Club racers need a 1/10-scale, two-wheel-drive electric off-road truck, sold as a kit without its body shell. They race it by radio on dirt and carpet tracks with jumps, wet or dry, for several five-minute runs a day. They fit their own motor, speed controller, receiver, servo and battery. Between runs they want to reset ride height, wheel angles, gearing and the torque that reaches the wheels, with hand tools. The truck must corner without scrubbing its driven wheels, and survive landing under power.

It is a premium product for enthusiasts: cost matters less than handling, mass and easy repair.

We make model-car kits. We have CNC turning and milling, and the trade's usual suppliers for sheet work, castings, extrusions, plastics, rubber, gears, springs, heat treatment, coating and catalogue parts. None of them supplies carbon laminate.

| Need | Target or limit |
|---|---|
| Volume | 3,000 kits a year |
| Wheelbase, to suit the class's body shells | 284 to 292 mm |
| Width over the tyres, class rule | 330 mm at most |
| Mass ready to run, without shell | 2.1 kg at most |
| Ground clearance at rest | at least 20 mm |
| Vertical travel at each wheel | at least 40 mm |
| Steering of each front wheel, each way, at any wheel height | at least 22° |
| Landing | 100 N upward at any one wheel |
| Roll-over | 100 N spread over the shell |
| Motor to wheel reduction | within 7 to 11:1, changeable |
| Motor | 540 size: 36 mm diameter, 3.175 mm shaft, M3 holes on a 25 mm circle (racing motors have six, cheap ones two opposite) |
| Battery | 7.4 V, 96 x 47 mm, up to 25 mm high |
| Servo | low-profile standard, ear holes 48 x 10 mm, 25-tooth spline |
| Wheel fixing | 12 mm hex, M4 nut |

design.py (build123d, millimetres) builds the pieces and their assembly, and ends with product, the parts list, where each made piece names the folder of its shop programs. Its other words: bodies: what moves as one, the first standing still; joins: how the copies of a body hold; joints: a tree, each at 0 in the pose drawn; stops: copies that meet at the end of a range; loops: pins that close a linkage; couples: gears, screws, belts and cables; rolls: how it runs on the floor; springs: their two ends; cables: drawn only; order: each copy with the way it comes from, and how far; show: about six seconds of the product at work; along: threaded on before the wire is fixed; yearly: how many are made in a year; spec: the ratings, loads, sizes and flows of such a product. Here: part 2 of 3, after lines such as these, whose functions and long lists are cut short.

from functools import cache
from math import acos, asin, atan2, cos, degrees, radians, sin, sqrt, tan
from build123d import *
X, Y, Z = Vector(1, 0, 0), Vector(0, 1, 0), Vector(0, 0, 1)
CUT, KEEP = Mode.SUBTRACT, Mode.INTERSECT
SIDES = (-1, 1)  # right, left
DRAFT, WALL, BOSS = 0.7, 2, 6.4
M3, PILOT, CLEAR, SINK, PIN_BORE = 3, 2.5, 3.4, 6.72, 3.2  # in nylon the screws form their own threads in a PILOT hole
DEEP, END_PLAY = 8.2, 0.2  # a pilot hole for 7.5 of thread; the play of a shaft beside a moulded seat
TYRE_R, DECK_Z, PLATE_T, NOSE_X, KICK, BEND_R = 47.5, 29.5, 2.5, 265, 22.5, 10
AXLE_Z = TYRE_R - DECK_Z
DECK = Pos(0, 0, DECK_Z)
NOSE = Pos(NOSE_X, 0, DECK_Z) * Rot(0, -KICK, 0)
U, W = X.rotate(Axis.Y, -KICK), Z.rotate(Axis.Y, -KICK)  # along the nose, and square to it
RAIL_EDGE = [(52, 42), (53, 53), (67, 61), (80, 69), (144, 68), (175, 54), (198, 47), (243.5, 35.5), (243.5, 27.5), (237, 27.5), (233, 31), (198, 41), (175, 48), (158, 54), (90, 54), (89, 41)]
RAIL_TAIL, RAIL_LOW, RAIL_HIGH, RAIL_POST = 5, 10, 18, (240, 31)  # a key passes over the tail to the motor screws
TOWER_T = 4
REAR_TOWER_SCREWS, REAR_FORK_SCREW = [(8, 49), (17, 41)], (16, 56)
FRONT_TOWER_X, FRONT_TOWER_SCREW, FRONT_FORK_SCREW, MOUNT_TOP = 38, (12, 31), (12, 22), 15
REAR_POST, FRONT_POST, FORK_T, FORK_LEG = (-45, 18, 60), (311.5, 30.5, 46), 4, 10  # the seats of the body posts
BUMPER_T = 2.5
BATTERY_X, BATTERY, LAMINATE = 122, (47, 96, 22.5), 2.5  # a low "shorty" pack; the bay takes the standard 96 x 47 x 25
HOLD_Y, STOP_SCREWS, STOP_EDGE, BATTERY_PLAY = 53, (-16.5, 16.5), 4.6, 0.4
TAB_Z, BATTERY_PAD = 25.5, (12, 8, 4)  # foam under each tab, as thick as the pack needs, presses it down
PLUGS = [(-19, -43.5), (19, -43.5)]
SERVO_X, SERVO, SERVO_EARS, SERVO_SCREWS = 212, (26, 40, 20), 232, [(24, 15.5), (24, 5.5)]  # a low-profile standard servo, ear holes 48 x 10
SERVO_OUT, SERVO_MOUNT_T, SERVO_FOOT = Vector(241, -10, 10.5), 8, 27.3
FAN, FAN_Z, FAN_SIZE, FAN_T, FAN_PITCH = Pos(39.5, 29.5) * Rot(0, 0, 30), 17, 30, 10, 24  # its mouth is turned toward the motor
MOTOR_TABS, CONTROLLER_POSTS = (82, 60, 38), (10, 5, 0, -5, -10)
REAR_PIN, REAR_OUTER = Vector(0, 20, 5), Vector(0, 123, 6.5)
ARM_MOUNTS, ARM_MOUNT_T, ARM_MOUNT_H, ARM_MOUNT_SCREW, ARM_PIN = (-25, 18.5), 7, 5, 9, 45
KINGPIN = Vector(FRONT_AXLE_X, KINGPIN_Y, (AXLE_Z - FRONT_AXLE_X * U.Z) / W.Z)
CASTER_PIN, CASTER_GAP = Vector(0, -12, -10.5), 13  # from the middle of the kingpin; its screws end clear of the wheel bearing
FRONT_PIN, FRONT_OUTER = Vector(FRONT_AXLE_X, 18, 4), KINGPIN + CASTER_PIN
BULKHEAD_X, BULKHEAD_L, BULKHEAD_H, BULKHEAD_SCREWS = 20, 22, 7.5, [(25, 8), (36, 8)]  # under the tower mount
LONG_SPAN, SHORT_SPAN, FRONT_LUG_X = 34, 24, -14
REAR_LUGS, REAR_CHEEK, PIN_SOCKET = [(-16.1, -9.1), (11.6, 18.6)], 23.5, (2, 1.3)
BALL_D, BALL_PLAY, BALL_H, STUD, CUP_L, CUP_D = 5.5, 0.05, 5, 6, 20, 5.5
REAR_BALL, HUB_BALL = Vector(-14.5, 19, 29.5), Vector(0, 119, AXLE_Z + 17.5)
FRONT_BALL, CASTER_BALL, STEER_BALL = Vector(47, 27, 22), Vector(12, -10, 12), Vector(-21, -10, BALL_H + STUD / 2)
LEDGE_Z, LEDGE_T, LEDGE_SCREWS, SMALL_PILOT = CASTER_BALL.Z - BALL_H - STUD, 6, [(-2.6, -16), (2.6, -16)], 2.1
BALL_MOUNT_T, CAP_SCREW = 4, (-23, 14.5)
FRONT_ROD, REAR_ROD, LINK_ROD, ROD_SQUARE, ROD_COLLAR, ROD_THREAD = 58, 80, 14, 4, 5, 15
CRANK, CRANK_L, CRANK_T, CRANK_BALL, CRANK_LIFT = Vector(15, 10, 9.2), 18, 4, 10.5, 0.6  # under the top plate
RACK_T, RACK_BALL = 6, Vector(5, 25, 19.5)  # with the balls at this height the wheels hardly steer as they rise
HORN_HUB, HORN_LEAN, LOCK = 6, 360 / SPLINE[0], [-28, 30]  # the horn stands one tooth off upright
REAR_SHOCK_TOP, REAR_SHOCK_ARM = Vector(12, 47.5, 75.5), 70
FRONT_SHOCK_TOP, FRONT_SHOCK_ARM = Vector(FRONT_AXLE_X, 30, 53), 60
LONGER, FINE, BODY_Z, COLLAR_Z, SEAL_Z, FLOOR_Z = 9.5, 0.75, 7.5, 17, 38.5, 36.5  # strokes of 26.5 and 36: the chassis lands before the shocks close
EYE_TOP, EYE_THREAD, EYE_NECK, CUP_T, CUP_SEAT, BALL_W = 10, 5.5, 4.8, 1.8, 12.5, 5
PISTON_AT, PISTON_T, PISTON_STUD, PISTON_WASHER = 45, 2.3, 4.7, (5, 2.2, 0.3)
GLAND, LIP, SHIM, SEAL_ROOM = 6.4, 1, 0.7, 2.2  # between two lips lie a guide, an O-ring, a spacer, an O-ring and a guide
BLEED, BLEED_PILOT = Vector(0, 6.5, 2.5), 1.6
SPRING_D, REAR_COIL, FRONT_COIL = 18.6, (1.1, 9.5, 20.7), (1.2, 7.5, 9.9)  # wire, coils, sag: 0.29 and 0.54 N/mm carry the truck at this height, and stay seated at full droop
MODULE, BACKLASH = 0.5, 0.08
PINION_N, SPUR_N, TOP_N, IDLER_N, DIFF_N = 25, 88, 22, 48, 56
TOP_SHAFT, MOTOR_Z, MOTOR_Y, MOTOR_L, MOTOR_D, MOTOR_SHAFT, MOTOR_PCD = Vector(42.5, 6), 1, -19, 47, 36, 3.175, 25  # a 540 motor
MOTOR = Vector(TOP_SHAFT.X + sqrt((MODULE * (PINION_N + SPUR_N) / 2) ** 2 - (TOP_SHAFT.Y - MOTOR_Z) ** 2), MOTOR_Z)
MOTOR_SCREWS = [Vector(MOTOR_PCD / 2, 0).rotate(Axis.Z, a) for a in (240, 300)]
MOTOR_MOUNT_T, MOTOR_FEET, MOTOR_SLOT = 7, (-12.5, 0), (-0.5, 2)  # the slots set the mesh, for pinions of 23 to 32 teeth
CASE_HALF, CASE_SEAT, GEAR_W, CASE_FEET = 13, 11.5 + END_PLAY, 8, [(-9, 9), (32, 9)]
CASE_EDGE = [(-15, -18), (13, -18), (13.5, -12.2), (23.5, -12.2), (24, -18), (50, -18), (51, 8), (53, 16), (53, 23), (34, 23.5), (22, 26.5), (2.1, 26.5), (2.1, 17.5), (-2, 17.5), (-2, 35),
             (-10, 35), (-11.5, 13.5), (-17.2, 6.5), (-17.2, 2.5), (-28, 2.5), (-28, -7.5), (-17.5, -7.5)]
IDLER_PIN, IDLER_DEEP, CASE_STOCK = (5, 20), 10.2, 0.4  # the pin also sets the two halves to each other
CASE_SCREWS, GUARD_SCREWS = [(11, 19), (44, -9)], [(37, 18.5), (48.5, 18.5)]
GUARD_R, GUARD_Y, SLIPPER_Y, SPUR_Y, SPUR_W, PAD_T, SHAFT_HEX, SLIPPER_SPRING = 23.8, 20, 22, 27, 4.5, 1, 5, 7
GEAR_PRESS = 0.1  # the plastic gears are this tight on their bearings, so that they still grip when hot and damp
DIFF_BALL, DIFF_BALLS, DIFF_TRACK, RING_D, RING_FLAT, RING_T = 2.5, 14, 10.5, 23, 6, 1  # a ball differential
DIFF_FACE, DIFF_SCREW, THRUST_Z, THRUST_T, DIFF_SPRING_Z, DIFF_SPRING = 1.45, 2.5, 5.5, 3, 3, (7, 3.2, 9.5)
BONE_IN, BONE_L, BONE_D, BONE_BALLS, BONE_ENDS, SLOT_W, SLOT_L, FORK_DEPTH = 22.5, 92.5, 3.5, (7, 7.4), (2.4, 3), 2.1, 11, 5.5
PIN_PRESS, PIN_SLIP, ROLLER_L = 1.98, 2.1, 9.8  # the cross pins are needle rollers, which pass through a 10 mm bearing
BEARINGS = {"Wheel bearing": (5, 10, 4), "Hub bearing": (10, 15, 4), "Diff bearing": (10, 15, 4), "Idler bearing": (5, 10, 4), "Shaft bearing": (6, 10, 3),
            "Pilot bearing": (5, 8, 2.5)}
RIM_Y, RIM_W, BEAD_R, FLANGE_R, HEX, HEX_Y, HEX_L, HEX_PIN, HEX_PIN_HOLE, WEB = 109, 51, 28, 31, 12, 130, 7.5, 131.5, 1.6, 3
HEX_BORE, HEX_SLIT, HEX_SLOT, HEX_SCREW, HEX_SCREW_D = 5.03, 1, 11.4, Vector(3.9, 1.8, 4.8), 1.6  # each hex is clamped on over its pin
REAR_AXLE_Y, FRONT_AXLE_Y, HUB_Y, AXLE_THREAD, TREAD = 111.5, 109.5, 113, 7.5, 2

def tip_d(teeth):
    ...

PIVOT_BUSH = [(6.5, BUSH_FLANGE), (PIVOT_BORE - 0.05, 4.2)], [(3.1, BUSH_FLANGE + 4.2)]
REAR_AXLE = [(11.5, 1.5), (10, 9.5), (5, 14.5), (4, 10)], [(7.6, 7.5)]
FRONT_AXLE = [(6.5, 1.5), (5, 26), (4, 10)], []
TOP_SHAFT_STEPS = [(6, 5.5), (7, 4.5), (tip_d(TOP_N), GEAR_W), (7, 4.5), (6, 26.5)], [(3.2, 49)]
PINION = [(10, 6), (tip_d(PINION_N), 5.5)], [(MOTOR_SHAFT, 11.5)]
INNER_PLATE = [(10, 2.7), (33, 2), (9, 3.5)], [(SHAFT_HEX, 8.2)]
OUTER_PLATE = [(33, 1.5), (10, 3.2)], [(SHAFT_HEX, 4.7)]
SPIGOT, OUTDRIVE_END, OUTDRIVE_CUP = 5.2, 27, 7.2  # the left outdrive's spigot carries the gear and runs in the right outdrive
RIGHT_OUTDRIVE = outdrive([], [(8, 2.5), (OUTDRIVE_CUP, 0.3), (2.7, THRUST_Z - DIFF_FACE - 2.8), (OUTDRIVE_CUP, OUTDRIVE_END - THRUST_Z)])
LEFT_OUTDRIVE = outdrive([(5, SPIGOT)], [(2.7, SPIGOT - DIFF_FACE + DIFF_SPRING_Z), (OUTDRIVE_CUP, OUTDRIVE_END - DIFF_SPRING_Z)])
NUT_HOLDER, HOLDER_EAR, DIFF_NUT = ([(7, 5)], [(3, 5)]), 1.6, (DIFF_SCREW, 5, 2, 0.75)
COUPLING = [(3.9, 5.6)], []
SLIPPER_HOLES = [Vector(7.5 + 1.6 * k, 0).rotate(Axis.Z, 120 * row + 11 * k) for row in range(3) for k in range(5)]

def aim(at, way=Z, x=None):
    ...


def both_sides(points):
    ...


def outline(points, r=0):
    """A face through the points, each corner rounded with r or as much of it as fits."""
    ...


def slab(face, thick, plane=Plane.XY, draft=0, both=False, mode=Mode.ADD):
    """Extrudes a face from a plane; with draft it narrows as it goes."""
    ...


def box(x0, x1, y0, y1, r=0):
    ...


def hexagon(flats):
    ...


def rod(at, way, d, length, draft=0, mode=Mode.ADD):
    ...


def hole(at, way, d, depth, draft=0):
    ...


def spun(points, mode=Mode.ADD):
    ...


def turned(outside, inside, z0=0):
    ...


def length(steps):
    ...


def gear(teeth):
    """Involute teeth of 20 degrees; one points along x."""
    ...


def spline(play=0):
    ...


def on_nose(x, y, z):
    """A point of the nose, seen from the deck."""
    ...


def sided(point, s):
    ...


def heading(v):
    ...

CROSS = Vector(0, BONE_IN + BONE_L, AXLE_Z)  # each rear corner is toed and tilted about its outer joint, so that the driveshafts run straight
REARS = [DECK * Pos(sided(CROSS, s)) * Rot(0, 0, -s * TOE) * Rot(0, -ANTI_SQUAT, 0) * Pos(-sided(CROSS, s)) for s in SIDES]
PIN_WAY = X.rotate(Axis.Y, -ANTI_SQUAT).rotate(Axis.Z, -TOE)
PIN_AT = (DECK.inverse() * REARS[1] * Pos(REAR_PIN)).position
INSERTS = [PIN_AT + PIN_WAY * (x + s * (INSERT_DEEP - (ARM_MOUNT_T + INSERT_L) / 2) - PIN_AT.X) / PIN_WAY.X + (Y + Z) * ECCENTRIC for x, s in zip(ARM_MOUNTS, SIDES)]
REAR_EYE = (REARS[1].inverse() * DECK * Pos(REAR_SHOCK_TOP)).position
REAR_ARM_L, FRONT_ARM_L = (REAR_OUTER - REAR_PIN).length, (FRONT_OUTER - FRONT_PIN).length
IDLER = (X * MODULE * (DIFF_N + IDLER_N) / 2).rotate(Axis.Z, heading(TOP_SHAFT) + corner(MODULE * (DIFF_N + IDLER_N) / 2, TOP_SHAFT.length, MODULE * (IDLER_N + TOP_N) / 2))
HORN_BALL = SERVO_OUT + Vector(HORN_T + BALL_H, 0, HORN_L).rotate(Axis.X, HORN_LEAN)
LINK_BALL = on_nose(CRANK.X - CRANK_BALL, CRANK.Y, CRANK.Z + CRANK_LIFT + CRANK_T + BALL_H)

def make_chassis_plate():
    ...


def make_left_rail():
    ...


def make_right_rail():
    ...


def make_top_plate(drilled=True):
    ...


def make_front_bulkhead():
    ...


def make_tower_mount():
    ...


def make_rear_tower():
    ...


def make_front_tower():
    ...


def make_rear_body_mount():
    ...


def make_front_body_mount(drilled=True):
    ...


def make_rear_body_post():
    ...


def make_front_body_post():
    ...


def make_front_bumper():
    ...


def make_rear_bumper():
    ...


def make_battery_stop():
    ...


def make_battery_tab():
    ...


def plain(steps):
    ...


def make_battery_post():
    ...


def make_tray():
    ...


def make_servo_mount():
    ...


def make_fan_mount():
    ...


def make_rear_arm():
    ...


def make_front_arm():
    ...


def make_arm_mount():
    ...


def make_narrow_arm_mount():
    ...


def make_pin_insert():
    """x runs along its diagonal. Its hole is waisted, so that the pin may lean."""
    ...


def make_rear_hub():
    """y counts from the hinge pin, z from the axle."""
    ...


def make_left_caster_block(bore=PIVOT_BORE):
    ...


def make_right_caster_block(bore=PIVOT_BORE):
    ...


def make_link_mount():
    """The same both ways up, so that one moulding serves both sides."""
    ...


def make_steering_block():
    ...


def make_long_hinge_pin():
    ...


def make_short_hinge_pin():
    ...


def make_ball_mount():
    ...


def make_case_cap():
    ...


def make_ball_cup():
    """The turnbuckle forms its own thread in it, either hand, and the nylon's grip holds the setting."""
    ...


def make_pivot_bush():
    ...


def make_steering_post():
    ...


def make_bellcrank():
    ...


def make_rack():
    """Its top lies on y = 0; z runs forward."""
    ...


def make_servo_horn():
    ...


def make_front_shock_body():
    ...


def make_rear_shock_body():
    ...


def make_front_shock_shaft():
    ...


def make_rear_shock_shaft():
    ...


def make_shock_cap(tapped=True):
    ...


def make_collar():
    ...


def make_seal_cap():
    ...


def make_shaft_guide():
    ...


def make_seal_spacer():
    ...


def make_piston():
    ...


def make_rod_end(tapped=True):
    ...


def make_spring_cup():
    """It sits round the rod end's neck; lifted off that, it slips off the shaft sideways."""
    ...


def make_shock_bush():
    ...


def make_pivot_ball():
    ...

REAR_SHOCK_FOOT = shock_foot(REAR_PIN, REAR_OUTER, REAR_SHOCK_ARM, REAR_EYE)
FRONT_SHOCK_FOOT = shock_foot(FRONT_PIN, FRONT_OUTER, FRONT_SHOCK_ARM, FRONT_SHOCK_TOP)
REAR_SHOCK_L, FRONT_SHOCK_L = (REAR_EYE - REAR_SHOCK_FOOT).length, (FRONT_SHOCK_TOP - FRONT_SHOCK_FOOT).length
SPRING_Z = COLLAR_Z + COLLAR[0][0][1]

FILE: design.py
REAR_SPRING, FRONT_SPRING = (long - SPRING_Z - CUP_SEAT for long in (REAR_SHOCK_L, FRONT_SHOCK_L))


def tube(outer, inner, long):
    return plain(([(outer, long)], [(inner, long)]))


def make_rear_spring():
    return tube(SPRING_D, SPRING_D - 2 * REAR_COIL[0], REAR_SPRING)

def make_front_spring():
    return tube(SPRING_D, SPRING_D - 2 * FRONT_COIL[0], FRONT_SPRING)


# ---------------------------------------------------------------- drive

def gear_case(screw_hole, stock):
    """The right half: it stands on its seam, and z is the truck's -y. The seats and the pin's hole are moulded smaller by stock, and bored in one set-up."""
    edge, floor, low = outline(CASE_EDGE), CASE_HALF - WALL, -AXLE_Z
    room = outline([e @ 0 for e in edge.outer_wire().offset_2d(-WALL, Kind.INTERSECTION).order_edges()])
    (tower_y, tower_z), (ear_y, ear_z) = tower_screws = [(y, z - AXLE_Z) for y, z in REAR_TOWER_SCREWS]
    with BuildPart() as p:
        slab(edge, CASE_HALF, draft=DRAFT)
        slab(room, floor, draft=DRAFT, mode=CUT)
        wall = Plane.XY.offset(floor + 1)
        for x, y in CASE_SCREWS + GUARD_SCREWS:
            rod((x, y, floor + 1), -Z, BOSS, floor + 1, DRAFT)
        for x, y in CASE_FEET:
            slab(box(x - 3, x + 3, low + 1, low + DEEP), y - 2.8 - floor - 1, wall, DRAFT)
        slab(box(-9.3, -3, tower_z - 3, tower_z + 3), tower_y - 2.8 - floor - 1, wall, DRAFT)
        slab(box(-9.8, -2.15, ear_z - 3.2, ear_z + 3.2), ear_y + 3.2 - floor - 1, wall, 0.5)
        slab(box(CAP_SCREW[0] - 3.2, CAP_SCREW[0] + 3.2, -7.3, 2.35), CAP_SCREW[1] + 3 - floor - 1, wall, 0.5)
        for at, (_, seat, wide), out in ((X * 0, BEARINGS["Diff bearing"], 12.5), (TOP_SHAFT, BEARINGS["Shaft bearing"], 8.6)):
            rod(at + Z * (floor + 1), -Z, seat + 4, floor + 1 - CASE_SEAT + wide, DRAFT)
            hole(at + Z * CASE_SEAT, -Z, seat - stock, wide)
            hole(at + Z * floor, Z, out, WALL)
        rod(IDLER + Z * (floor + 1), -Z, 9, 5.5, DRAFT)
        rod(IDLER + Z * 6.5, -Z, 7, 2 - END_PLAY)
        hole(IDLER, Z, IDLER_PIN[0] - stock, IDLER_DEEP)
        hole(IDLER, Z, IDLER_PIN[0] - CASE_STOCK, IDLER_DEEP + 0.7)  # room under the reamer
        for x, y in CASE_SCREWS + GUARD_SCREWS:
            hole((x, y, 0), Z, *screw_hole)
        for x, y in CASE_FEET:
            hole((x, low, y), Y, PILOT, DEEP)
        for y, z in tower_screws:
            hole((-TOWER_T / 2, z, y), -X, PILOT, 6.7)
        hole((CAP_SCREW[0], 3, CAP_SCREW[1]), -Y, PILOT, 11)
    return p.part


def make_right_gear_case(stock=0):
    return gear_case((CLEAR, CASE_HALF, 0.5), stock)


def make_left_gear_case(stock=0):
    return gear_case((PILOT + 0.1, 9, 0.5), stock).mirror(Plane.XY)

def make_gear_guard():
    def sector(r0, r1, start, end):
        return Face.revolve(Edge.make_line(X * r0, X * r1), end - start, Axis.Z).rotate(Axis.Z, start)

    with BuildPart() as p:
        web = Plane.XY.offset(GUARD_Y)
        add(Solid.revolve(Plane.XZ * outline([(11, GUARD_Y), (GUARD_R + WALL, GUARD_Y), (GUARD_R + WALL - 0.2, 32), (GUARD_R + 0.2, 32), (GUARD_R, GUARD_Y + WALL), (11, GUARD_Y + WALL)]), 123, Axis.Z).rotate(Axis.Z, 62))
        for start in (80, 135):
            slab(sector(18.5, 22, start, start + 38), WALL, web, mode=CUT)
        for at in GUARD_SCREWS:
            at = Vector(at) - TOP_SHAFT
            rod(at + Z * (GUARD_Y + WALL), -Z, 7, GUARD_Y + WALL - CASE_HALF, DRAFT)
            hole(at + Z * CASE_HALF, Z, CLEAR, 10, -0.5)
    return p.part


def make_motor_mount():
    low, (a, b) = -AXLE_Z - MOTOR_Z, MOTOR_SCREWS
    c = -a  # motors with two opposite holes are held at a and c
    with BuildPart() as p:
        slab(outline([(-16.5, low), (b.X + 6, low), (b.X + 6, c.Y + 4), (c.X - 2, c.Y + 4), (c.X - 2, c.Y - 4), (c.X + 2.75, c.Y - 4), (c.X + 2.75, b.Y + 4), (a.X - 3.5, b.Y + 4), (-16.5, low + 9)], 2.5), MOTOR_MOUNT_T)
        slab(box(0, c.X + MOTOR_SLOT[1] + CLEAR / 2, c.Y - CLEAR / 2, c.Y + CLEAR / 2, 1.5), MOTOR_MOUNT_T, mode=CUT)  # open to the rear, where the motor's shaft drops in
        for at in MOTOR_SCREWS:
            slab(box(at.X + MOTOR_SLOT[0] - CLEAR / 2, at.X + MOTOR_SLOT[1] + CLEAR / 2, at.Y - CLEAR / 2, at.Y + CLEAR / 2, 1.5), MOTOR_MOUNT_T, mode=CUT)
        for x in MOTOR_FEET:
            hole((x, low, MOTOR_MOUNT_T / 2), Y, M3, 6.3)
            hole((x, low, MOTOR_MOUNT_T / 2), Y, PILOT, 7.3)
    return p.part


def toothed(steps, teeth, z):
    """Cuts the teeth of a gear into the step of that diameter, which starts at z."""
    wide = next(long for d, long in steps[0] if d == tip_d(teeth))
    turned([(MODULE * (teeth - 3) if d == tip_d(teeth) else d, long) for d, long in steps[0]], [])
    slab(gear(teeth), wide, Plane.XY.offset(z))
    turned([], steps[1])


def make_pinion():
    hub = PINION[0][0][1]
    with BuildPart() as p:
        toothed(PINION, PINION_N, hub)
        hole((0, 0, hub / 2), X, M3, 6)
    return p.part


def make_top_shaft():
    long, hexed = length(TOP_SHAFT_STEPS[0]), CASE_HALF + 1 + SLIPPER_Y
    with BuildPart() as p:
        toothed(TOP_SHAFT_STEPS, TOP_N, 10)
        slab(box(-5, 5, -5, 5).cut(hexagon(SHAFT_HEX - 0.1)).face(), long - hexed, Plane.XY.offset(hexed), mode=CUT)
    return p.part


def pad_outline(play=0):
    with BuildSketch() as s:
        Circle(16.5 + play)
        with PolarLocations(16.5, 8, 10):
            Rectangle(3.6 + 2 * play, 4.5 + 2 * play)
    return s.sketch.face()


def make_spur_gear():
    pocket = pad_outline(0.25)
    with BuildPart() as p:
        slab(gear(SPUR_N), SPUR_W)
        slab(pocket, 0.7, mode=CUT)
        slab(pocket, -0.7, Plane.XY.offset(SPUR_W), mode=CUT)
        hole((0, 0, 0), Z, 9.2, SPUR_W)
    return p.part


def make_slipper_pad():
    pad = pad_outline()
    with BuildPart() as p:
        slab(pad, PAD_T)
        hole((0, 0, 0), Z, 21, PAD_T)
    return p.part


def slipper_plate(steps, holes):
    with BuildPart() as p:
        turned(*steps)
        slab(hexagon(SHAFT_HEX), length(steps[0]), mode=CUT)
        for at in holes:
            hole(at, Z, 1.2, steps[0][0][1])
    return p.part


def make_inner_slipper_plate():
    return slipper_plate(INNER_PLATE, [])


def make_outer_slipper_plate():
    return slipper_plate(OUTER_PLATE, SLIPPER_HOLES)


def make_slipper_spring():
    return tube(7, 4.8, SLIPPER_SPRING)


def make_idler_gear():
    _, seat, wide = BEARINGS["Idler bearing"]
    with BuildPart() as p:
        slab(gear(IDLER_N), GEAR_W, Plane.XY.offset(-GEAR_W / 2))
        for s in SIDES:
            hole((0, 0, s), Z * s, 18.5, 3)
            rod((0, 0, 0), Z * s, 13.5, 4)
            hole((0, 0, 0.5 * s), Z * s, seat - GEAR_PRESS, wide)
        hole((0, 0, -1), Z, 8.6, 2)
    return p.part


def make_diff_gear():
    _, seat, wide = BEARINGS["Pilot bearing"]
    with BuildPart() as p:
        slab(gear(DIFF_N), GEAR_W, Plane.XY.offset(-GEAR_W / 2))
        for s in SIDES:
            hole((0, 0, s), Z * s, RING_D + 1.2, 3)
        turned([(11, wide)], [(seat - GEAR_PRESS, wide)], -wide / 2)
        with PolarLocations(DIFF_TRACK, DIFF_BALLS):
            Hole(DIFF_BALL / 2 + 0.1)
    return p.part


def make_diff_ring():
    with BuildPart() as p:
        turned([(RING_D, RING_T)], [(14.2, RING_T)])
        slab(box(RING_FLAT + 0.15, 7.5, -4.5, 4.5), RING_T)
    return p.part


def slotted_outdrive(steps):
    """z counts from the middle of the differential."""
    with BuildPart() as p:
        turned(*steps, OUTDRIVE_END - length(steps[0]))
        slab(box(RING_FLAT, 8, -8, 8), DIFF_BALL / 2 + RING_T, mode=CUT)
        slab(box(-6, 6, -SLOT_W / 2, SLOT_W / 2), -SLOT_L, Plane.XY.offset(OUTDRIVE_END), mode=CUT)
    return p.part


def make_right_outdrive():
    return slotted_outdrive(RIGHT_OUTDRIVE)


def make_left_outdrive():
    return slotted_outdrive(LEFT_OUTDRIVE)


def make_diff_spring():
    return tube(*DIFF_SPRING)


def make_nut_holder():
    """A cap on the nut, outside the spring's load. Its ears lie in the outdrive's slots, so that the differential can be set with one key."""
    [(d, long)], [(bore, _)] = NUT_HOLDER
    with BuildPart() as p:
        rod((0, 0, long), -Z, d, long, 0.5)
        slab(box(-4.7, 4.7, 0.1 - SLOT_W / 2, SLOT_W / 2 - 0.1), -HOLDER_EAR, Plane.XY.offset(long))
        slab(hexagon(DIFF_NUT[1]), long - HOLDER_EAR, mode=CUT)
        hole((0, 0, 0), Z, bore, long)
    return p.part


def bone_outline():
    """(diameter, z) from the inner end; a third number is the z of a ball's middle."""
    (a, b), (tail, nose), lean = BONE_BALLS, BONE_ENDS, radians(40)
    neck_a, neck_b = (d / 2 * sin(lean) + (d * cos(lean) - BONE_D) / 2 / tan(lean) for d in BONE_BALLS)
    return [(sqrt(a * a - 4 * tail ** 2), -tail), (a * cos(lean), a / 2 * sin(lean), 0), (BONE_D, neck_a), (BONE_D, BONE_L - neck_b),
            (b * cos(lean), BONE_L - b / 2 * sin(lean)), (sqrt(b * b - 4 * nose ** 2), BONE_L + nose, BONE_L)]


def make_driveshaft():
    points = bone_outline()
    with BuildPart() as p:
        spun([(0, points[0][1]), *[(d / 2, z) for d, z, *_ in points], (0, points[-1][1])])
        for (_, z0, *_), (_, z1, middle), d in zip(points[::4], points[1::4], BONE_BALLS):
            add(Pos(0, 0, middle) * Solid.make_sphere(d / 2, angle1=degrees(asin(2 * (z0 - middle) / d)), angle2=degrees(asin(2 * (z1 - middle) / d))))
        hole((-5, 0, 0), X, PIN_PRESS, 10)
        hole((0, -5, BONE_L), Y, 4, 10)
        slab(box(-5, 5, -SLOT_W / 2, SLOT_W / 2), -FORK_DEPTH, Plane.XY.offset(points[-1][1]), mode=CUT)
    return p.part


def make_coupling():
    with BuildPart() as p:
        turned(*COUPLING, -length(COUPLING[0]) / 2)
        hole((-3, 0, 0), X, PIN_SLIP, 6)
    return p.part


def make_rear_axle():
    with BuildPart() as p:
        turned(*REAR_AXLE)
        hole((-6, 0, BONE_IN + BONE_L - REAR_AXLE_Y), X, PIN_SLIP, 12)
        hole((0, -6, HEX_PIN - REAR_AXLE_Y), Y, HEX_PIN_HOLE, 12)
    return p.part


def make_front_axle():
    with BuildPart() as p:
        turned(*FRONT_AXLE)
        hole((0, -6, HEX_PIN - FRONT_AXLE_Y), Y, HEX_PIN_HOLE, 12)
    return p.part


def make_wheel_hex():
    with BuildPart() as p:
        slab(hexagon(HEX), 0.8 - HEX_L, Plane.XY.offset(HEX_L))
        turned([(6.5, 0.8)], [(HEX_BORE, HEX_L)])
        with BuildSketch():
            SlotOverall(HEX_SLOT, HEX_PIN_HOLE, 90)
        extrude(amount=HEX_PIN - HEX_Y + 0.75, mode=CUT)
        slab(box(0, HEX, -HEX_SLIT / 2, HEX_SLIT / 2), HEX_L, mode=CUT)
        hole(HEX_SCREW, Y, 3.2, HEX / 2)
        hole(HEX_SCREW, -Y, 1.8, HEX_SCREW.Y)
        hole(HEX_SCREW, -Y, HEX_SCREW_D, HEX)
    return p.part


def make_wheel():
    seat, w = HEX_Y + HEX_L - RIM_Y, RIM_W
    with BuildPart() as p:
        spun([(26.9, 0), (FLANGE_R, 0), (FLANGE_R, 1.5), (BEAD_R, 1.5), (BEAD_R, w - 1.5), (FLANGE_R, w - 1.5), (FLANGE_R, w), (29.5, w), (28.5, w - 0.8), (7, w - 6), (6.8, seat + WEB), (2.15, seat + WEB),
              (2.15, seat - 5), (8.4, seat - 5), (8.7, w - 7.3), (26.3, w - 3)])
        for k in range(6):
            ribs = [Wire.make_polygon([(r, s * t, z) for s, t, z in ((-1, 0.5, low), (1, 0.5, low), (1, 0.8, high), (-1, 0.8, high))]) for r, low, high in ((8, seat - 4, w - 6.8), (27.2, seat - 7, w - 2))]
            add(Solid.make_loft(ribs, True).rotate(Axis.Z, 60 * k))
        slab(hexagon(HEX + 0.2), 5, Plane.XY.offset(seat - 5), 0.5, mode=CUT)
    return p.part


def tyre_section(inset, shoulder=0):
    """The crowned outline, inset from the tread; y runs across it."""
    r, w = TYRE_R - inset, 27 - inset
    side = [(FLANGE_R + 0.2, w - 1.5), (38 - shoulder / 2, w - 0.3 - shoulder / 2), (r - 3.2 - shoulder / 3, w - 7 + inset / 2 - shoulder)]
    low = [(x, -y) for x, y in side]
    return Face(Wire([Edge.make_three_point_arc(*side), Edge.make_three_point_arc(side[2], (r, 0), low[2]), Edge.make_three_point_arc(*low[::-1]), Edge.make_line(low[0], side[0])]))


def make_tyre():
    bead = RIM_W / 2 - 1.5
    with BuildPart() as p:
        revolve(Plane.XZ * tyre_section(0), Axis.Z)
        revolve(Plane.XZ * tyre_section(TREAD, 2.5), Axis.Z, mode=CUT)
        for s in SIDES:  # the beads run at full section into the walls
            spun([(r, s * z) for r, z in ((BEAD_R, bead), (BEAD_R, bead - 3), (FLANGE_R + 1, bead - 3), (37, bead))])
        for k in range(3):
            hole((X * 39 - Z * 30).rotate(Axis.Z, 120 * k + 15), Z, 2.6, 9)  # vents in the inner wall
    return p.part


def make_tyre_foam():
    with BuildPart() as p:
        revolve(Plane.XZ * outline([(BEAD_R, 0), (BEAD_R + 0.4, -20), (41.5, -20), (TYRE_R - TREAD, 0), (41.5, 20), (BEAD_R + 0.4, 20)], 4), Axis.Z)
    return p.part


# ---------------------------------------------------------------- bought parts

def make_screw(kind, long, d=M3):
    k = d / 3
    head = {"ISO7380": [(2.85, 0), (2.85, 0.3), (2.3, 1.05), (1.2, 1.65)], "ISO4762": [(2.75, 0), (2.75, 3)], "ISO10642": [(1.5, -1.86), (3.36, 0)], "ISO4017": [(1.5, 0), (1.5, 2)]}[kind]
    top = head[-1][1] * k
    with BuildPart() as p:
        spun([(0, -long), (d / 2, -long), *[(d / 2, 0)] * (head[0][0] > 1.5), *[(r * k, z * k) for r, z in head], (0, top)])
        if kind == "ISO4017":
            slab(hexagon(5.5), top)
        else:
            slab(hexagon(k * (2.5 if kind == "ISO4762" else 2)), -1.1 * k, Plane.XY.offset(top), mode=CUT)
    return p.part


def make_set_screw(long):
    with BuildPart() as p:
        rod((0, 0, 0), -Z, M3, long)
        slab(hexagon(1.5), -1.2, mode=CUT)
    return p.part


def make_threaded_rod(long):
    with BuildPart() as p:
        rod((0, 0, 0), -Z, M3, long)
    return p.part


def make_nut(d, flats, high, collar=0, flange=0):
    with BuildPart() as p:
        if flange:
            rod((0, 0, 0), Z, flange, 0.7)
        slab(hexagon(flats), high)
        turned([(flats - 0.4, high + collar)], [(d, high + collar)])
    return p.part


def make_ball_stud(thread):
    with BuildPart() as p:
        Sphere(BALL_D / 2)
        rod((0, 0, 0), -Z, M3, BALL_H + thread)
        rod((0, 0, -BALL_H), Z, 5, 1)
        hole((0, 0, 2.3), Z, 6, 1)
        slab(hexagon(2), 2, Plane.XY.offset(0.6), mode=CUT)
    return p.part


def make_turnbuckle(long):
    with BuildPart() as p:
        rod((0, 0, -ROD_SQUARE / 2), Z, ROD_COLLAR, ROD_SQUARE)
        Box(ROD_SQUARE, ROD_SQUARE, ROD_SQUARE, mode=KEEP)
        rod((0, 0, -long / 2), Z, M3, long)
    return p.part


def make_dowel(d, long):
    return plain(([(d, long)], []))


def make_roller(d):
    with BuildPart() as p:
        Cylinder(d / 2, ROLLER_L)
        chamfer(p.edges().filter_by(GeomType.CIRCLE), 0.2)
    return p.part


def make_o_ring(bore, cord):
    return Solid.make_torus((bore + cord) / 2, cord / 2)


def make_rings(name):
    bore, outer, wide = BEARINGS[name]
    land, track = bore + 0.35 * (outer - bore), bore + 0.6 * (outer - bore)
    return (plain(([(land, wide / 4), (track, wide / 2), (land, wide / 4)], [(bore, wide)])),
            plain(([(outer, wide)], [(land + 0.06, wide / 4 - 0.03), (track + 0.06, wide / 2 + 0.06), (land + 0.06, wide / 4 - 0.03)])))


def make_motor():
    with BuildPart() as p:
        turned([(MOTOR_D, 8), (MOTOR_D - 1, 1), (MOTOR_D, MOTOR_L - 18), (MOTOR_D - 1, 1), (MOTOR_D, 8), (13, 1)], [], -MOTOR_L)
        hole((0, 0, 1), -Z, MOTOR_SHAFT + 0.05, 25)
        for k in range(6):
            hole((X * MOTOR_PCD / 2).rotate(Axis.Z, 60 * k), -Z, M3, 6)
            slab(outline([(7, -1.5), (16.5, -3.8), (16.5, 3.8), (7, 1.5)], 1).rotate(Axis.Z, 60 * k + 30), -4, mode=CUT)  # vents
        for angle in MOTOR_TABS:
            slab(box(17, 21, -2, 2).rotate(Axis.Z, angle), 3, Plane.XY.offset(5.5 - MOTOR_L))
    return p.part


def make_motor_shaft():
    with BuildPart() as p:
        rod((0, 0, -24), Z, MOTOR_SHAFT, 39)
        slab(box(1.3, 2, -2, 2), 14, Plane.XY.offset(1.5), mode=CUT)
    return p.part


def make_servo():
    long, wide, high = SERVO
    with BuildPart() as p:
        slab(box(-wide / 2, wide / 2, 0.5, high + 0.5, 1.5), long, Plane.YZ.offset(SERVO_X))
        slab(box(-27, 27, 1.5, high - 0.5, 1), 2.5, Plane.YZ.offset(SERVO_EARS))
        rod(SERVO_OUT - X * 0.5, -X, 13, 3)
        hole(SERVO_OUT, -X, 6, 6)
        for z, y in both_sides([(z, y) for y, z in SERVO_SCREWS]):
            hole((SERVO_EARS, y, z), X, 4.2, 3)
    return p.part


def make_servo_shaft():
    with BuildPart() as p:
        rod((0, 0, 0), -Z, 5.95, 6)
        slab(spline(), 3)
        hole((0, 0, 3), -Z, M3, 6)
    return p.part


def make_battery():
    long, wide, high = BATTERY
    with BuildPart() as p:
        slab(box(-long / 2, long / 2, -wide / 2, wide / 2, 1.5), high)
        chamfer(p.edges().group_by(Axis.Z)[-1], 0.6)
        for x, y in PLUGS:
            slab(box(x - 5, x + 5, y - 5, y + 5), -1.5, Plane.XY.offset(high), mode=CUT)
            hole((x, y, high), -Z, 5, 13)
    return p.part


def make_hook_tape():
    with BuildPart() as p:
        slab(box(0, 52, 1, 8), 0.6)
        for k in range(26):
            slab(box(2 * k + 0.4, 2 * k + 1.6, 1, 8), 1.3)
    return p.part


def make_plug():
    return plain(([(5, 11), (7, 3)], []))


def make_controller():
    with BuildPart() as p:
        slab(box(-15.5, 15.5, -14, 14, 2.5), 19)
        for k in (-1, 0, 1):
            for s in SIDES:
                slab(box(4.2 * k - 1.2, 4.2 * k + 1.2, 10 * s - 3.5, 10 * s + 3.5), 22)
                slab(box(11.5 * s - 3.5, 11.5 * s + 3.5, 4.2 * k - 1.2, 4.2 * k + 1.2), 22)
        slab(box(-6, 6, -5.5, 5.5, 1), 22)
        for x, y in both_sides([(-12, 10.5), (12, 10.5)]):
            rod((x, y, 19), Z, 6, 3)
            hole((x, y, 22), -Z, 2.5, 2)
        for y in CONTROLLER_POSTS:
            slab(box(-20, -15, y - 1.9, y + 1.9), 4, Plane.XY.offset(8))
    return p.part


def make_receiver():
    with BuildPart() as p:
        slab(box(-12, 12, -12, 12, 1), 8)
        slab(box(-12, 12, -12, 7, 1), 11)
        slab(box(-10.5, 10.5, -10, 5), -0.4, Plane.XY.offset(11), mode=CUT)
    return p.part


def make_transponder():
    with BuildPart() as p:
        slab(box(-9, 0, -15, 15), 19)
        fillet([e for e in p.edges() if e.center().X < -1], 2.5)
    return p.part


def make_capacitor():
    with BuildPart() as p:
        rod((0, 0, 0), Z, 10, 16)
        fillet(p.edges().group_by(Axis.Z)[-1], 1)
    return p.part


def make_fan():
    half = FAN_SIZE / 2
    with BuildPart() as p:
        slab(box(-half, half, -half, half, 2.5), FAN_T)
        hole((0, 0, 0), Z, FAN_SIZE - 2, FAN_T)
        rod((0, 0, 0), Z, 13, FAN_T - 1)
        for k in range(7):
            add(Rot(0, 0, 360 * k / 7) * Pos(6, 0, 4.5) * Rot(40, 0, 0) * Pos(0, -0.3, -4) * Solid.make_box(8.3, 0.6, 8))
        for x, y in both_sides([(-FAN_PITCH / 2, FAN_PITCH / 2), (FAN_PITCH / 2, FAN_PITCH / 2)]):
            hole((x, y, 0), Z, PIN_BORE, FAN_T)
        for x in (-12, -9.5, -7, 7, 9.5, 12):
            slab(box(x - 0.5, x + 0.5, half - 0.7, half + 1), FAN_T, mode=CUT)
    return p.part


# ---------------------------------------------------------------- places. Copies go right, left; with four, rear before front.

def meshed(phase, teeth, next_teeth, way):
    """The angle at which the next gear, which lies that way, meshes with this one."""
    return heading(way) + 180 + (180 + (heading(way) - phase) * teeth) / next_teeth


def spot(place):
    return place.position


def axis(place, way=Z):
    return (place * Pos(way)).position - place.position


def link_ends(a, b):
    """The cups of a link between two ball studs."""
    x = (spot(b) - spot(a)).normalized()
    return [aim(spot(p), axis(p) - x * x.dot(axis(p)), x * s) for p, s in ((a, 1), (b, -1))]


def arm_place(frame, pin, outer, s):
    return frame * aim(sided(pin, s), X.cross(sided(outer - pin, s)), X)


GEARBOX = Pos(0, 0, TYRE_R) * Plane.XZ.location
IDLER_TURN = meshed(0, DIFF_N, IDLER_N, IDLER)
TOP_TURN = meshed(IDLER_TURN, IDLER_N, TOP_N, TOP_SHAFT - IDLER)
SHAFT = GEARBOX * Pos(TOP_SHAFT) * Rot(0, 0, TOP_TURN)
MOTOR_FACE = GEARBOX * Pos(MOTOR - Z * MOTOR_Y)
ROTOR = MOTOR_FACE * Rot(0, 0, meshed(TOP_TURN, SPUR_N, PINION_N, MOTOR - TOP_SHAFT) % (360 / PINION_N) + 5 * 360 / PINION_N)
OUTDRIVES = [aim(Z * TYRE_R, s * Y, PIN_WAY - Y * PIN_WAY.Y) for s in SIDES]
AXLES = [r * aim(Z * AXLE_Z, s * Y, X) for r, s in zip(REARS, SIDES)] + [aim((on_nose(*KINGPIN).X, 0, TYRE_R), s * Y, X) for s in SIDES]
CROSSES = [a * Pos(0, 0, CROSS.Y) for a in AXLES[:2]]
BONES = [o * Pos(0, 0, BONE_IN) for o in OUTDRIVES]

COUPLINGS = [aim(spot(c), axis(b, Y), axis(c, X)) for c, b in zip(CROSSES, BONES)]
HUBS = [r * aim((0, s * REAR_OUTER.Y, AXLE_Z), Z, X * s) for r, s in zip(REARS, SIDES)]

KINGPINS = [NOSE * Pos(sided(KINGPIN, s)) for s in SIDES]
ARMS = [arm_place(r, REAR_PIN, REAR_OUTER, s) for r, s in zip(REARS, SIDES)] + [arm_place(NOSE, FRONT_PIN, FRONT_OUTER, s) for s in SIDES]
SHOCK_ENDS = [(frame, sided(top, s), sided(foot, s), way) for frames, top, foot, way in ((REARS, REAR_EYE, REAR_SHOCK_FOOT, X), ([NOSE] * 2, FRONT_SHOCK_TOP, FRONT_SHOCK_FOOT, -X))
              for frame, s in zip(frames, SIDES)]
SHOCKS = [frame * aim(top, foot - top, way) for frame, top, foot, way in SHOCK_ENDS]  # x leads away from the tower
FEET = [frame * aim(foot, foot - top, way) for frame, top, foot, way in SHOCK_ENDS]
EYES = [frame * aim(sided(top, s), way, Y) for frame, top, way in ((DECK, REAR_SHOCK_TOP, X), (NOSE, FRONT_SHOCK_TOP, -X)) for s in SIDES]
CAPS = [shock * Rot(0, 0, turn) for shock, turn in zip(SHOCKS, (180, 0, 0, 180))]  # the bleed screws lie inboard
EXTRA, OFF_TOWER = (LONGER, LONGER, 0, 0), REAR_SHOCK_TOP.X - TOWER_T / 2
REAR_BALLS = [DECK * Pos(sided(REAR_BALL, s)) for s in SIDES]
HUB_BALLS = [r * Pos(sided(HUB_BALL, s)) for r, s in zip(REARS, SIDES)]
FRONT_BALLS = [NOSE * Pos(sided(FRONT_BALL, s)) for s in SIDES]
CASTER_BALLS = [NOSE * Pos(sided(KINGPIN + CASTER_BALL, s)) for s in SIDES]
RACK_BALLS = [NOSE * aim(sided(RACK_BALL, s), X) for s in SIDES]
STEER_BALLS = [NOSE * Pos(sided(KINGPIN + STEER_BALL, s)) for s in SIDES]
HORN, HORN_STUD, CRANK_STUD = DECK * aim(SERVO_OUT, X, Y) * Rot(0, 0, HORN_LEAN), DECK * aim(HORN_BALL, X), DECK * aim(LINK_BALL, W)
LINKS = [link_ends(a, b) for a, b in zip(REAR_BALLS + FRONT_BALLS + RACK_BALLS, HUB_BALLS + CASTER_BALLS + STEER_BALLS)]
SERVO_LINK = link_ends(CRANK_STUD, HORN_STUD)
RODS = [aim((spot(a) + spot(b)) / 2, spot(b) - spot(a), axis(a)) for a, b in LINKS]
CRANKS = [NOSE * Pos(sided(CRANK, s)) for s in SIDES]
HOLDS = [DECK * aim((BATTERY_X, s * HOLD_Y, RAIL_LOW), Z, X * s) for s in SIDES]
FAN_MOUTH = DECK * FAN
REAR_POSTS, FRONT_POSTS = ([DECK * Pos(sided(Vector(seat), s)) for s in SIDES] for seat in (REAR_POST, FRONT_POST))
FLANK = (Vector(RAIL_EDGE[4]) - Vector(RAIL_EDGE[3])).normalized()
TAPES = [DECK * aim(sided(Vector(RAIL_EDGE[3]) + FLANK * along, s), sided(Z.cross(FLANK), s), sided(FLANK, s) * -s) * Rot(-DRAFT, 0, 0) for s, along in zip(SIDES, (10, 62))]
TOWER_PLANE = Plane.YZ.location
PACK_TOP = BATTERY[2]
PIVOTS = [c * Pos(-CRANK_L, 0, 0) for c in CRANKS] + [k * aim(Z * s * CASTER_GAP, Z * s) for k in KINGPINS for s in SIDES]

# name: standard, length, whether it forms its own thread in nylon. Those in metal go in with thread lock, which has no join here
SCREWS = {"Deck screw": ("ISO10642", 10, True), "Mount screw": ("ISO10642", 8, False), "Rear bumper screw": ("ISO10642", 10, False), "Post screw": ("ISO10642", 6, False),
          "Bulkhead screw": ("ISO10642", 16, True), "Front bumper screw": ("ISO10642", 20, True), "Top plate screw": ("ISO7380", 10, True), "Rail top screw": ("ISO7380", 10, True),
          "Rear tower screw": ("ISO7380", 10, True), "Front tower screw": ("ISO7380", 10, True), "Front fork screw": ("ISO7380", 20, True), "Body post screw": ("ISO7380", 10, True),
          "Stop screw": ("ISO7380", 10, True), "Tab screw": ("ISO7380", 25, True), "Tray screw": ("ISO7380", 5, False), "Servo screw": ("ISO7380", 8, False), "Horn screw": ("ISO7380", 8, False),
          "Fan screw": ("ISO7380", 18, False), "Cap screw": ("ISO7380", 12, True), "Case screw": ("ISO7380", 20, True), "Guard screw": ("ISO7380", 30, True), "Motor screw": ("ISO4762", 12, False),
          "Shock top screw": ("ISO7380", 22, False), "Rear shock screw": ("ISO7380", 16, True), "Front shock screw": ("ISO7380", 25, True), "Slipper bolt": ("ISO4017", 65, False),
          "Crank screw": ("ISO7380", 10, False), "Pivot screw": ("ISO7380", 10, True), "Kingpin screw": ("ISO7380", 12, True)}


def screws(name, places):
    screw = make_screw(*SCREWS[name][:2])
    return [place * screw for place in places]


def under(frame, points, depth=PLATE_T):
    return [frame * aim((x, y, -depth), -Z) for x, y in points]


def copies(piece, places, z=0):
    return [place * Pos(0, 0, z) * piece for place in places]


def turn_x(place, x=0, z=0):
    """A place on the same line whose z is the old x."""
    return place * aim((x, 0, z), X, -Z)


if __name__ == "__main__":
    rings = {name: make_rings(name) for name in BEARINGS}
    ring_places = {"Wheel bearing": [a * Pos(0, 0, HEX_Y - 4 - END_PLAY) for a in AXLES] + [a * Pos(0, 0, FRONT_AXLE_Y + 1.5) for a in AXLES[2:]],
                   "Hub bearing": [a * Pos(0, 0, HUB_Y) for a in AXLES[:2]], "Diff bearing": [a * Pos(0, 0, CASE_SEAT - 4) for a in OUTDRIVES],
                   "Pilot bearing": [OUTDRIVES[0] * Pos(0, 0, z) for z in (-BEARINGS["Pilot bearing"][2] / 2, DIFF_FACE)],
                   "Idler bearing": [GEARBOX * aim(IDLER - Z * 0.5 * s, -Z * s) for s in SIDES], "Shaft bearing": [GEARBOX * aim(TOP_SHAFT - Z * CASE_SEAT * s, Z * s) for s in SIDES]}
    locknut, small_locknut, washer = make_nut(M3, 5.5, 2.4, 1.6), make_nut(2, 4, 1.6, 0.6), tube(7, 3.2, 0.5)
    bush_end = Pos(0, 0, length(PIVOT_BUSH[0]))
    shaft_end, spring_end = CASE_HALF + 1, CASE_HALF + 1.5 + SLIPPER_SPRING
    outer_plate = SPUR_Y + SPUR_W + 0.3
    bolt_head = outer_plate + length(OUTER_PLATE[0]) + 0.5
    nut_z = DIFF_SPRING_Z + DIFF_SPRING[2] + 0.5
    long_pins = [turn_x(a * Pos(0, REAR_ARM_L, 0), -LONG_SPAN / 2) for a in ARMS[:2]] + [a * aim(X * (FRONT_LUG_X + LONG_SPAN), -X, Z) for a in ARMS[2:]]
    short_pins = [turn_x(a * Pos(0, FRONT_ARM_L, 0), -SHORT_SPAN / 2) for a in ARMS[2:]]
    glands = [s * Pos(0, 0, FLOOR_Z + e + LIP + 1.5 * SHIM + SEAL_ROOM) * flip for s, e in zip(SHOCKS, EXTRA) for flip in (Rot(180, 0, 0), Rot(0, 0, 0))]  # from the spacer, up and down
    pistons = [f * Pos(0, 0, -PISTON_AT - e - PISTON_T) for f, e in zip(FEET, EXTRA)]
    assembly = Compound(children=[
        DECK * make_chassis_plate(),  # Chassis plate-1
        DECK * make_right_rail(),  # Right rail-1
        DECK * make_left_rail(),  # Left rail-1
        *copies(make_hook_tape(), TAPES),  # Hook tape
        DECK * make_top_plate(),  # Top plate-1
        NOSE * make_front_bulkhead(),  # Front bulkhead-1
        NOSE * make_tower_mount(),  # Tower mount-1
        NOSE * Pos(FRONT_TOWER_X, 0, 0) * TOWER_PLANE * make_front_tower(),  # Front tower-1
        DECK * Pos(-TOWER_T / 2, 0, 0) * TOWER_PLANE * make_rear_tower(),  # Rear tower-1
        NOSE * make_front_body_mount(),  # Front body mount-1
        DECK * make_rear_body_mount(),  # Rear body mount-1
        *copies(make_front_body_post(), FRONT_POSTS),  # Front body post
        *copies(make_rear_body_post(), REAR_POSTS),  # Rear body post
        NOSE * Pos(BULKHEAD_SCREWS[1][0], 0, -PLATE_T - BUMPER_T) * make_front_bumper(),  # Front bumper-1
        DECK * Pos(ARM_MOUNTS[0], 0, -PLATE_T - BUMPER_T) * Rot(0, 0, 180) * make_rear_bumper(),  # Rear bumper-1
        *copies(make_battery_stop(), HOLDS),  # Battery stop
        *copies(make_battery_post(), HOLDS, LAMINATE),  # Battery post
        *copies(make_battery_tab(), HOLDS, TAB_Z - RAIL_LOW),  # Battery tab
        DECK * make_tray(),  # Tray-1
        DECK * Pos(SERVO_EARS - SERVO_MOUNT_T, 0, 0) * TOWER_PLANE * make_servo_mount(),  # Servo mount-1
        FAN_MOUTH * make_fan_mount(),  # Fan mount-1
        DECK * aim(X * (ARM_MOUNTS[0] - ARM_MOUNT_T / 2), X, Y) * make_arm_mount(),  # Arm mount-1
        DECK * aim(X * (ARM_MOUNTS[1] + ARM_MOUNT_T / 2), -X, -Y) * make_narrow_arm_mount(),  # Narrow arm mount-1
        *copies(make_pin_insert(), [DECK * aim(sided(at, s), X, turn) * Rot(0, 0, 225) for at in INSERTS for s, turn in zip(SIDES, (-Z, -Y))]),  # Pin insert
        *copies(make_dowel(M3, ARM_PIN), [turn_x(a, (sum(ARM_MOUNTS) - ARM_PIN) / 2 - PIN_AT.X) for a in ARMS[:2]]),  # Arm pin
        *copies(make_rear_arm(), ARMS[:2]),  # Rear arm
        *copies(make_front_arm(), ARMS[2:]),  # Front arm
        *copies(make_rear_hub(), HUBS),  # Rear hub
        KINGPINS[0] * make_right_caster_block(),  # Right caster block-1
        KINGPINS[1] * make_left_caster_block(),  # Left caster block-1
        *copies(make_link_mount(), [k * Pos(0, 0, LEDGE_Z + STUD / 2) * Rot(90 - 90 * s, 0, 0) for k, s in zip(KINGPINS, SIDES)]),  # Link mount
        *copies(make_screw("ISO7380", 12, 2.5), [k * Pos(x, s * y, LEDGE_Z + STUD) for k, s in zip(KINGPINS, SIDES) for x, y in LEDGE_SCREWS]),  # Link mount screw
        *copies(make_steering_block(), [k * Rot(90 - 90 * s, 0, 0) for k, s in zip(KINGPINS, SIDES)]),  # Steering block
        *copies(make_long_hinge_pin(), long_pins, -2),  # Long hinge pin
        *copies(make_short_hinge_pin(), short_pins, -2),  # Short hinge pin
        *copies(locknut, long_pins[:2], LONG_SPAN) + copies(locknut, long_pins[2:], LONG_SPAN + END_PLAY) + copies(locknut, short_pins, SHORT_SPAN),  # Pin nut
        DECK * Pos(0, 0, REAR_BALL.Z - BALL_H - BALL_MOUNT_T) * make_ball_mount(),  # Ball mount-1
        DECK * Pos(0, 0, REAR_BALL.Z - BALL_H) * make_case_cap(),  # Case cap-1
        *copies(make_ball_stud(STUD), HUB_BALLS + FRONT_BALLS + CASTER_BALLS + RACK_BALLS + STEER_BALLS + [HORN_STUD]),  # Ball stud
        *copies(make_ball_stud(4), REAR_BALLS + [CRANK_STUD]),  # Short ball stud
        *copies(make_ball_cup(), [end for ends in LINKS for end in ends]),  # Ball cup
        *copies(make_turnbuckle(REAR_ROD), RODS[:2]),  # Rear turnbuckle
        *copies(make_turnbuckle(FRONT_ROD), RODS[2:]),  # Front turnbuckle
        *copies(make_steering_post(), CRANKS, -CRANK.Z),  # Steering post
        *copies(make_bellcrank(), CRANKS, CRANK_LIFT),  # Bellcrank
        NOSE * Pos(CRANK.X - CRANK_L, 0, CRANK.Z) * TOWER_PLANE * make_rack(),  # Rack-1
        *copies(make_pivot_bush(), PIVOTS + CRANKS),  # Pivot bush
        *screws("Crank screw", [c * bush_end for c in CRANKS]),  # Crank screw
        *screws("Pivot screw", [at * bush_end for at in PIVOTS[:2]]),  # Pivot screw
        *screws("Kingpin screw", [at * bush_end for at in PIVOTS[2:]]),  # Kingpin screw
        HORN * make_servo_horn(),  # Servo horn-1
        turn_x(SERVO_LINK[0], (HORN_BALL - LINK_BALL).length / 2 + LINK_ROD / 2) * make_threaded_rod(LINK_ROD),  # Link rod-1
        *copies(make_rear_shock_body(), SHOCKS[:2], BODY_Z),  # Rear shock body
        *copies(make_front_shock_body(), SHOCKS[2:], BODY_Z),  # Front shock body
        *copies(make_shock_cap(), CAPS),  # Shock cap
        *copies(make_screw("ISO7380", 4, 2), [c * aim(BLEED, -Z) for c in CAPS]),  # Bleed screw
        *copies(make_o_ring(13.5, 1), SHOCKS, BODY_Z + 4.3),  # Cap O-ring
        *copies(make_collar(), SHOCKS, COLLAR_Z),  # Collar
        *copies(make_o_ring(15, 1), SHOCKS, COLLAR_Z + 1.45),  # Collar O-ring
        *copies(make_seal_cap(), [s * Pos(0, 0, e) for s, e in zip(SHOCKS, EXTRA)], SEAL_Z),  # Seal cap
        *copies(make_seal_spacer(), glands[::2], -SHIM / 2),  # Seal spacer
        *copies(make_o_ring(3, 2), glands, (SHIM + SEAL_ROOM) / 2),  # Shaft O-ring
        *copies(make_shaft_guide(), glands, SHIM / 2 + SEAL_ROOM),  # Shaft guide
        *copies(make_rear_shock_shaft(), pistons[:2], PISTON_T - PISTON_STUD),  # Rear shock shaft
        *copies(make_front_shock_shaft(), pistons[2:], PISTON_T - PISTON_STUD),  # Front shock shaft
        *copies(tube(*PISTON_WASHER), pistons, PISTON_T - PISTON_WASHER[2]),  # Piston washer
        *copies(make_piston(), pistons),  # Piston
        *copies(small_locknut, [p * Rot(180, 0, 0) for p in pistons]),  # Piston nut
        *copies(make_rod_end(), [turn_x(f) for f in FEET] + SERVO_LINK),  # Rod end
        *copies(make_spring_cup(), [f * Rot(180, 0, 0) for f in FEET], EYE_TOP - CUP_T),  # Spring cup
        *copies(make_rear_spring(), SHOCKS[:2], SPRING_Z),  # Rear spring
        *copies(make_front_spring(), SHOCKS[2:], SPRING_Z),  # Front spring
        *copies(make_shock_bush(), EYES, -OFF_TOWER),  # Shock bush
        *screws("Shock top screw", [at * aim(-Z * (OFF_TOWER + TOWER_T), -Z) for at in EYES]),  # Shock top screw
        *copies(make_nut(M3, 5.5, 2.8, 1.4, 7.5), EYES, BALL_W / 2),  # Shock nut
        *copies(make_pivot_ball(), [turn_x(f) for f in FEET] + EYES),  # Pivot ball
        *screws("Rear shock screw", [turn_x(f, REAR_CHEEK - REAR_EYE.X) for f in FEET[:2]]),  # Rear shock screw
        *screws("Front shock screw", [turn_x(f, -FRONT_LUG_X) for f in FEET[2:]]),  # Front shock screw
        GEARBOX * make_right_gear_case(),  # Right gear case-1
        GEARBOX * make_left_gear_case(),  # Left gear case-1
        GEARBOX * Pos(TOP_SHAFT) * make_gear_guard(),  # Gear guard-1
        MOTOR_FACE * make_motor_mount(),  # Motor mount-1
        MOTOR_FACE * make_motor(),  # Motor-1

        ROTOR * make_motor_shaft(),  # Motor shaft-1

        ROTOR * Pos(0, 0, 1.5) * make_pinion(),  # Pinion-1
        turn_x(ROTOR, 1.3, 4.5) * Pos(0, 0, 4) * make_set_screw(4),  # Pinion screw-1
        SHAFT * Pos(0, 0, -shaft_end) * make_top_shaft(),  # Top shaft-1
        SHAFT * Pos(0, 0, SLIPPER_Y) * make_inner_slipper_plate(),  # Inner slipper plate-1
        *copies(make_slipper_pad(), [SHAFT * Pos(0, 0, z) for z in (SPUR_Y - 0.3, outer_plate - PAD_T)]),  # Slipper pad
        SHAFT * Pos(0, 0, SPUR_Y) * make_spur_gear(),  # Spur gear-1
        SHAFT * Pos(0, 0, outer_plate) * make_outer_slipper_plate(),  # Outer slipper plate-1
        *copies(washer, [SHAFT * Pos(0, 0, z - 0.5) for z in (bolt_head, -shaft_end, -spring_end)]),  # Slipper washer
        *screws("Slipper bolt", [SHAFT * Pos(0, 0, bolt_head)]),  # Slipper bolt
        SHAFT * Pos(0, 0, -spring_end) * make_slipper_spring(),  # Slipper spring-1
        SHAFT * aim(-Z * (spring_end + 0.5), -Z) * locknut,  # Slipper nut-1
        GEARBOX * Pos(IDLER) * Rot(0, 0, IDLER_TURN) * make_idler_gear(),  # Idler gear-1
        GEARBOX * Pos(IDLER - Z * IDLER_PIN[1] / 2) * make_dowel(*IDLER_PIN),  # Idler pin-1
        GEARBOX * make_diff_gear(),  # Diff gear-1
        *copies(Solid.make_sphere(DIFF_BALL / 2), [GEARBOX * at for at in PolarLocations(DIFF_TRACK, DIFF_BALLS)]),  # Diff ball
        *copies(make_diff_ring(), OUTDRIVES, DIFF_BALL / 2),  # Diff ring
        OUTDRIVES[0] * make_right_outdrive(),  # Right outdrive-1
        OUTDRIVES[1] * make_left_outdrive(),  # Left outdrive-1
        OUTDRIVES[0] * Pos(0, 0, THRUST_Z) * tube(7, 2.7, THRUST_T / 2),  # Thrust race-1
        OUTDRIVES[0] * Pos(0, 0, THRUST_Z + THRUST_T / 2) * tube(6.9, 2.55, THRUST_T / 2),  # Thrust washer-1
        OUTDRIVES[0] * Pos(0, 0, THRUST_Z + THRUST_T) * make_screw("ISO4762", 25, DIFF_SCREW),  # Diff screw-1
        OUTDRIVES[1] * Pos(0, 0, DIFF_SPRING_Z) * make_diff_spring(),  # Diff spring-1
        OUTDRIVES[1] * Pos(0, 0, nut_z - 0.5) * tube(6, 2.7, 0.5),  # Diff washer-1
        OUTDRIVES[1] * Pos(0, 0, nut_z) * make_nut(*DIFF_NUT),  # Diff nut-1
        OUTDRIVES[1] * Pos(0, 0, nut_z + 0.2) * make_nut_holder(),  # Nut holder-1
        *copies(make_driveshaft(), BONES),  # Driveshaft
        *copies(make_coupling(), COUPLINGS),  # Coupling
        *copies(make_roller(2), [turn_x(at) for ends in zip(BONES, CROSSES) for at in ends]),  # Drive pin
        *copies(make_rear_axle(), AXLES[:2], REAR_AXLE_Y),  # Rear axle
        *copies(make_front_axle(), AXLES[2:], FRONT_AXLE_Y),  # Front axle
        *copies(rings["Wheel bearing"][0], ring_places["Wheel bearing"]),  # Wheel bearing inner
        *copies(rings["Wheel bearing"][1], ring_places["Wheel bearing"]),  # Wheel bearing outer
        *copies(rings["Hub bearing"][0], ring_places["Hub bearing"]),  # Hub bearing inner
        *copies(rings["Hub bearing"][1], ring_places["Hub bearing"]),  # Hub bearing outer
        *copies(rings["Diff bearing"][0], ring_places["Diff bearing"]),  # Diff bearing inner
        *copies(rings["Diff bearing"][1], ring_places["Diff bearing"]),  # Diff bearing outer
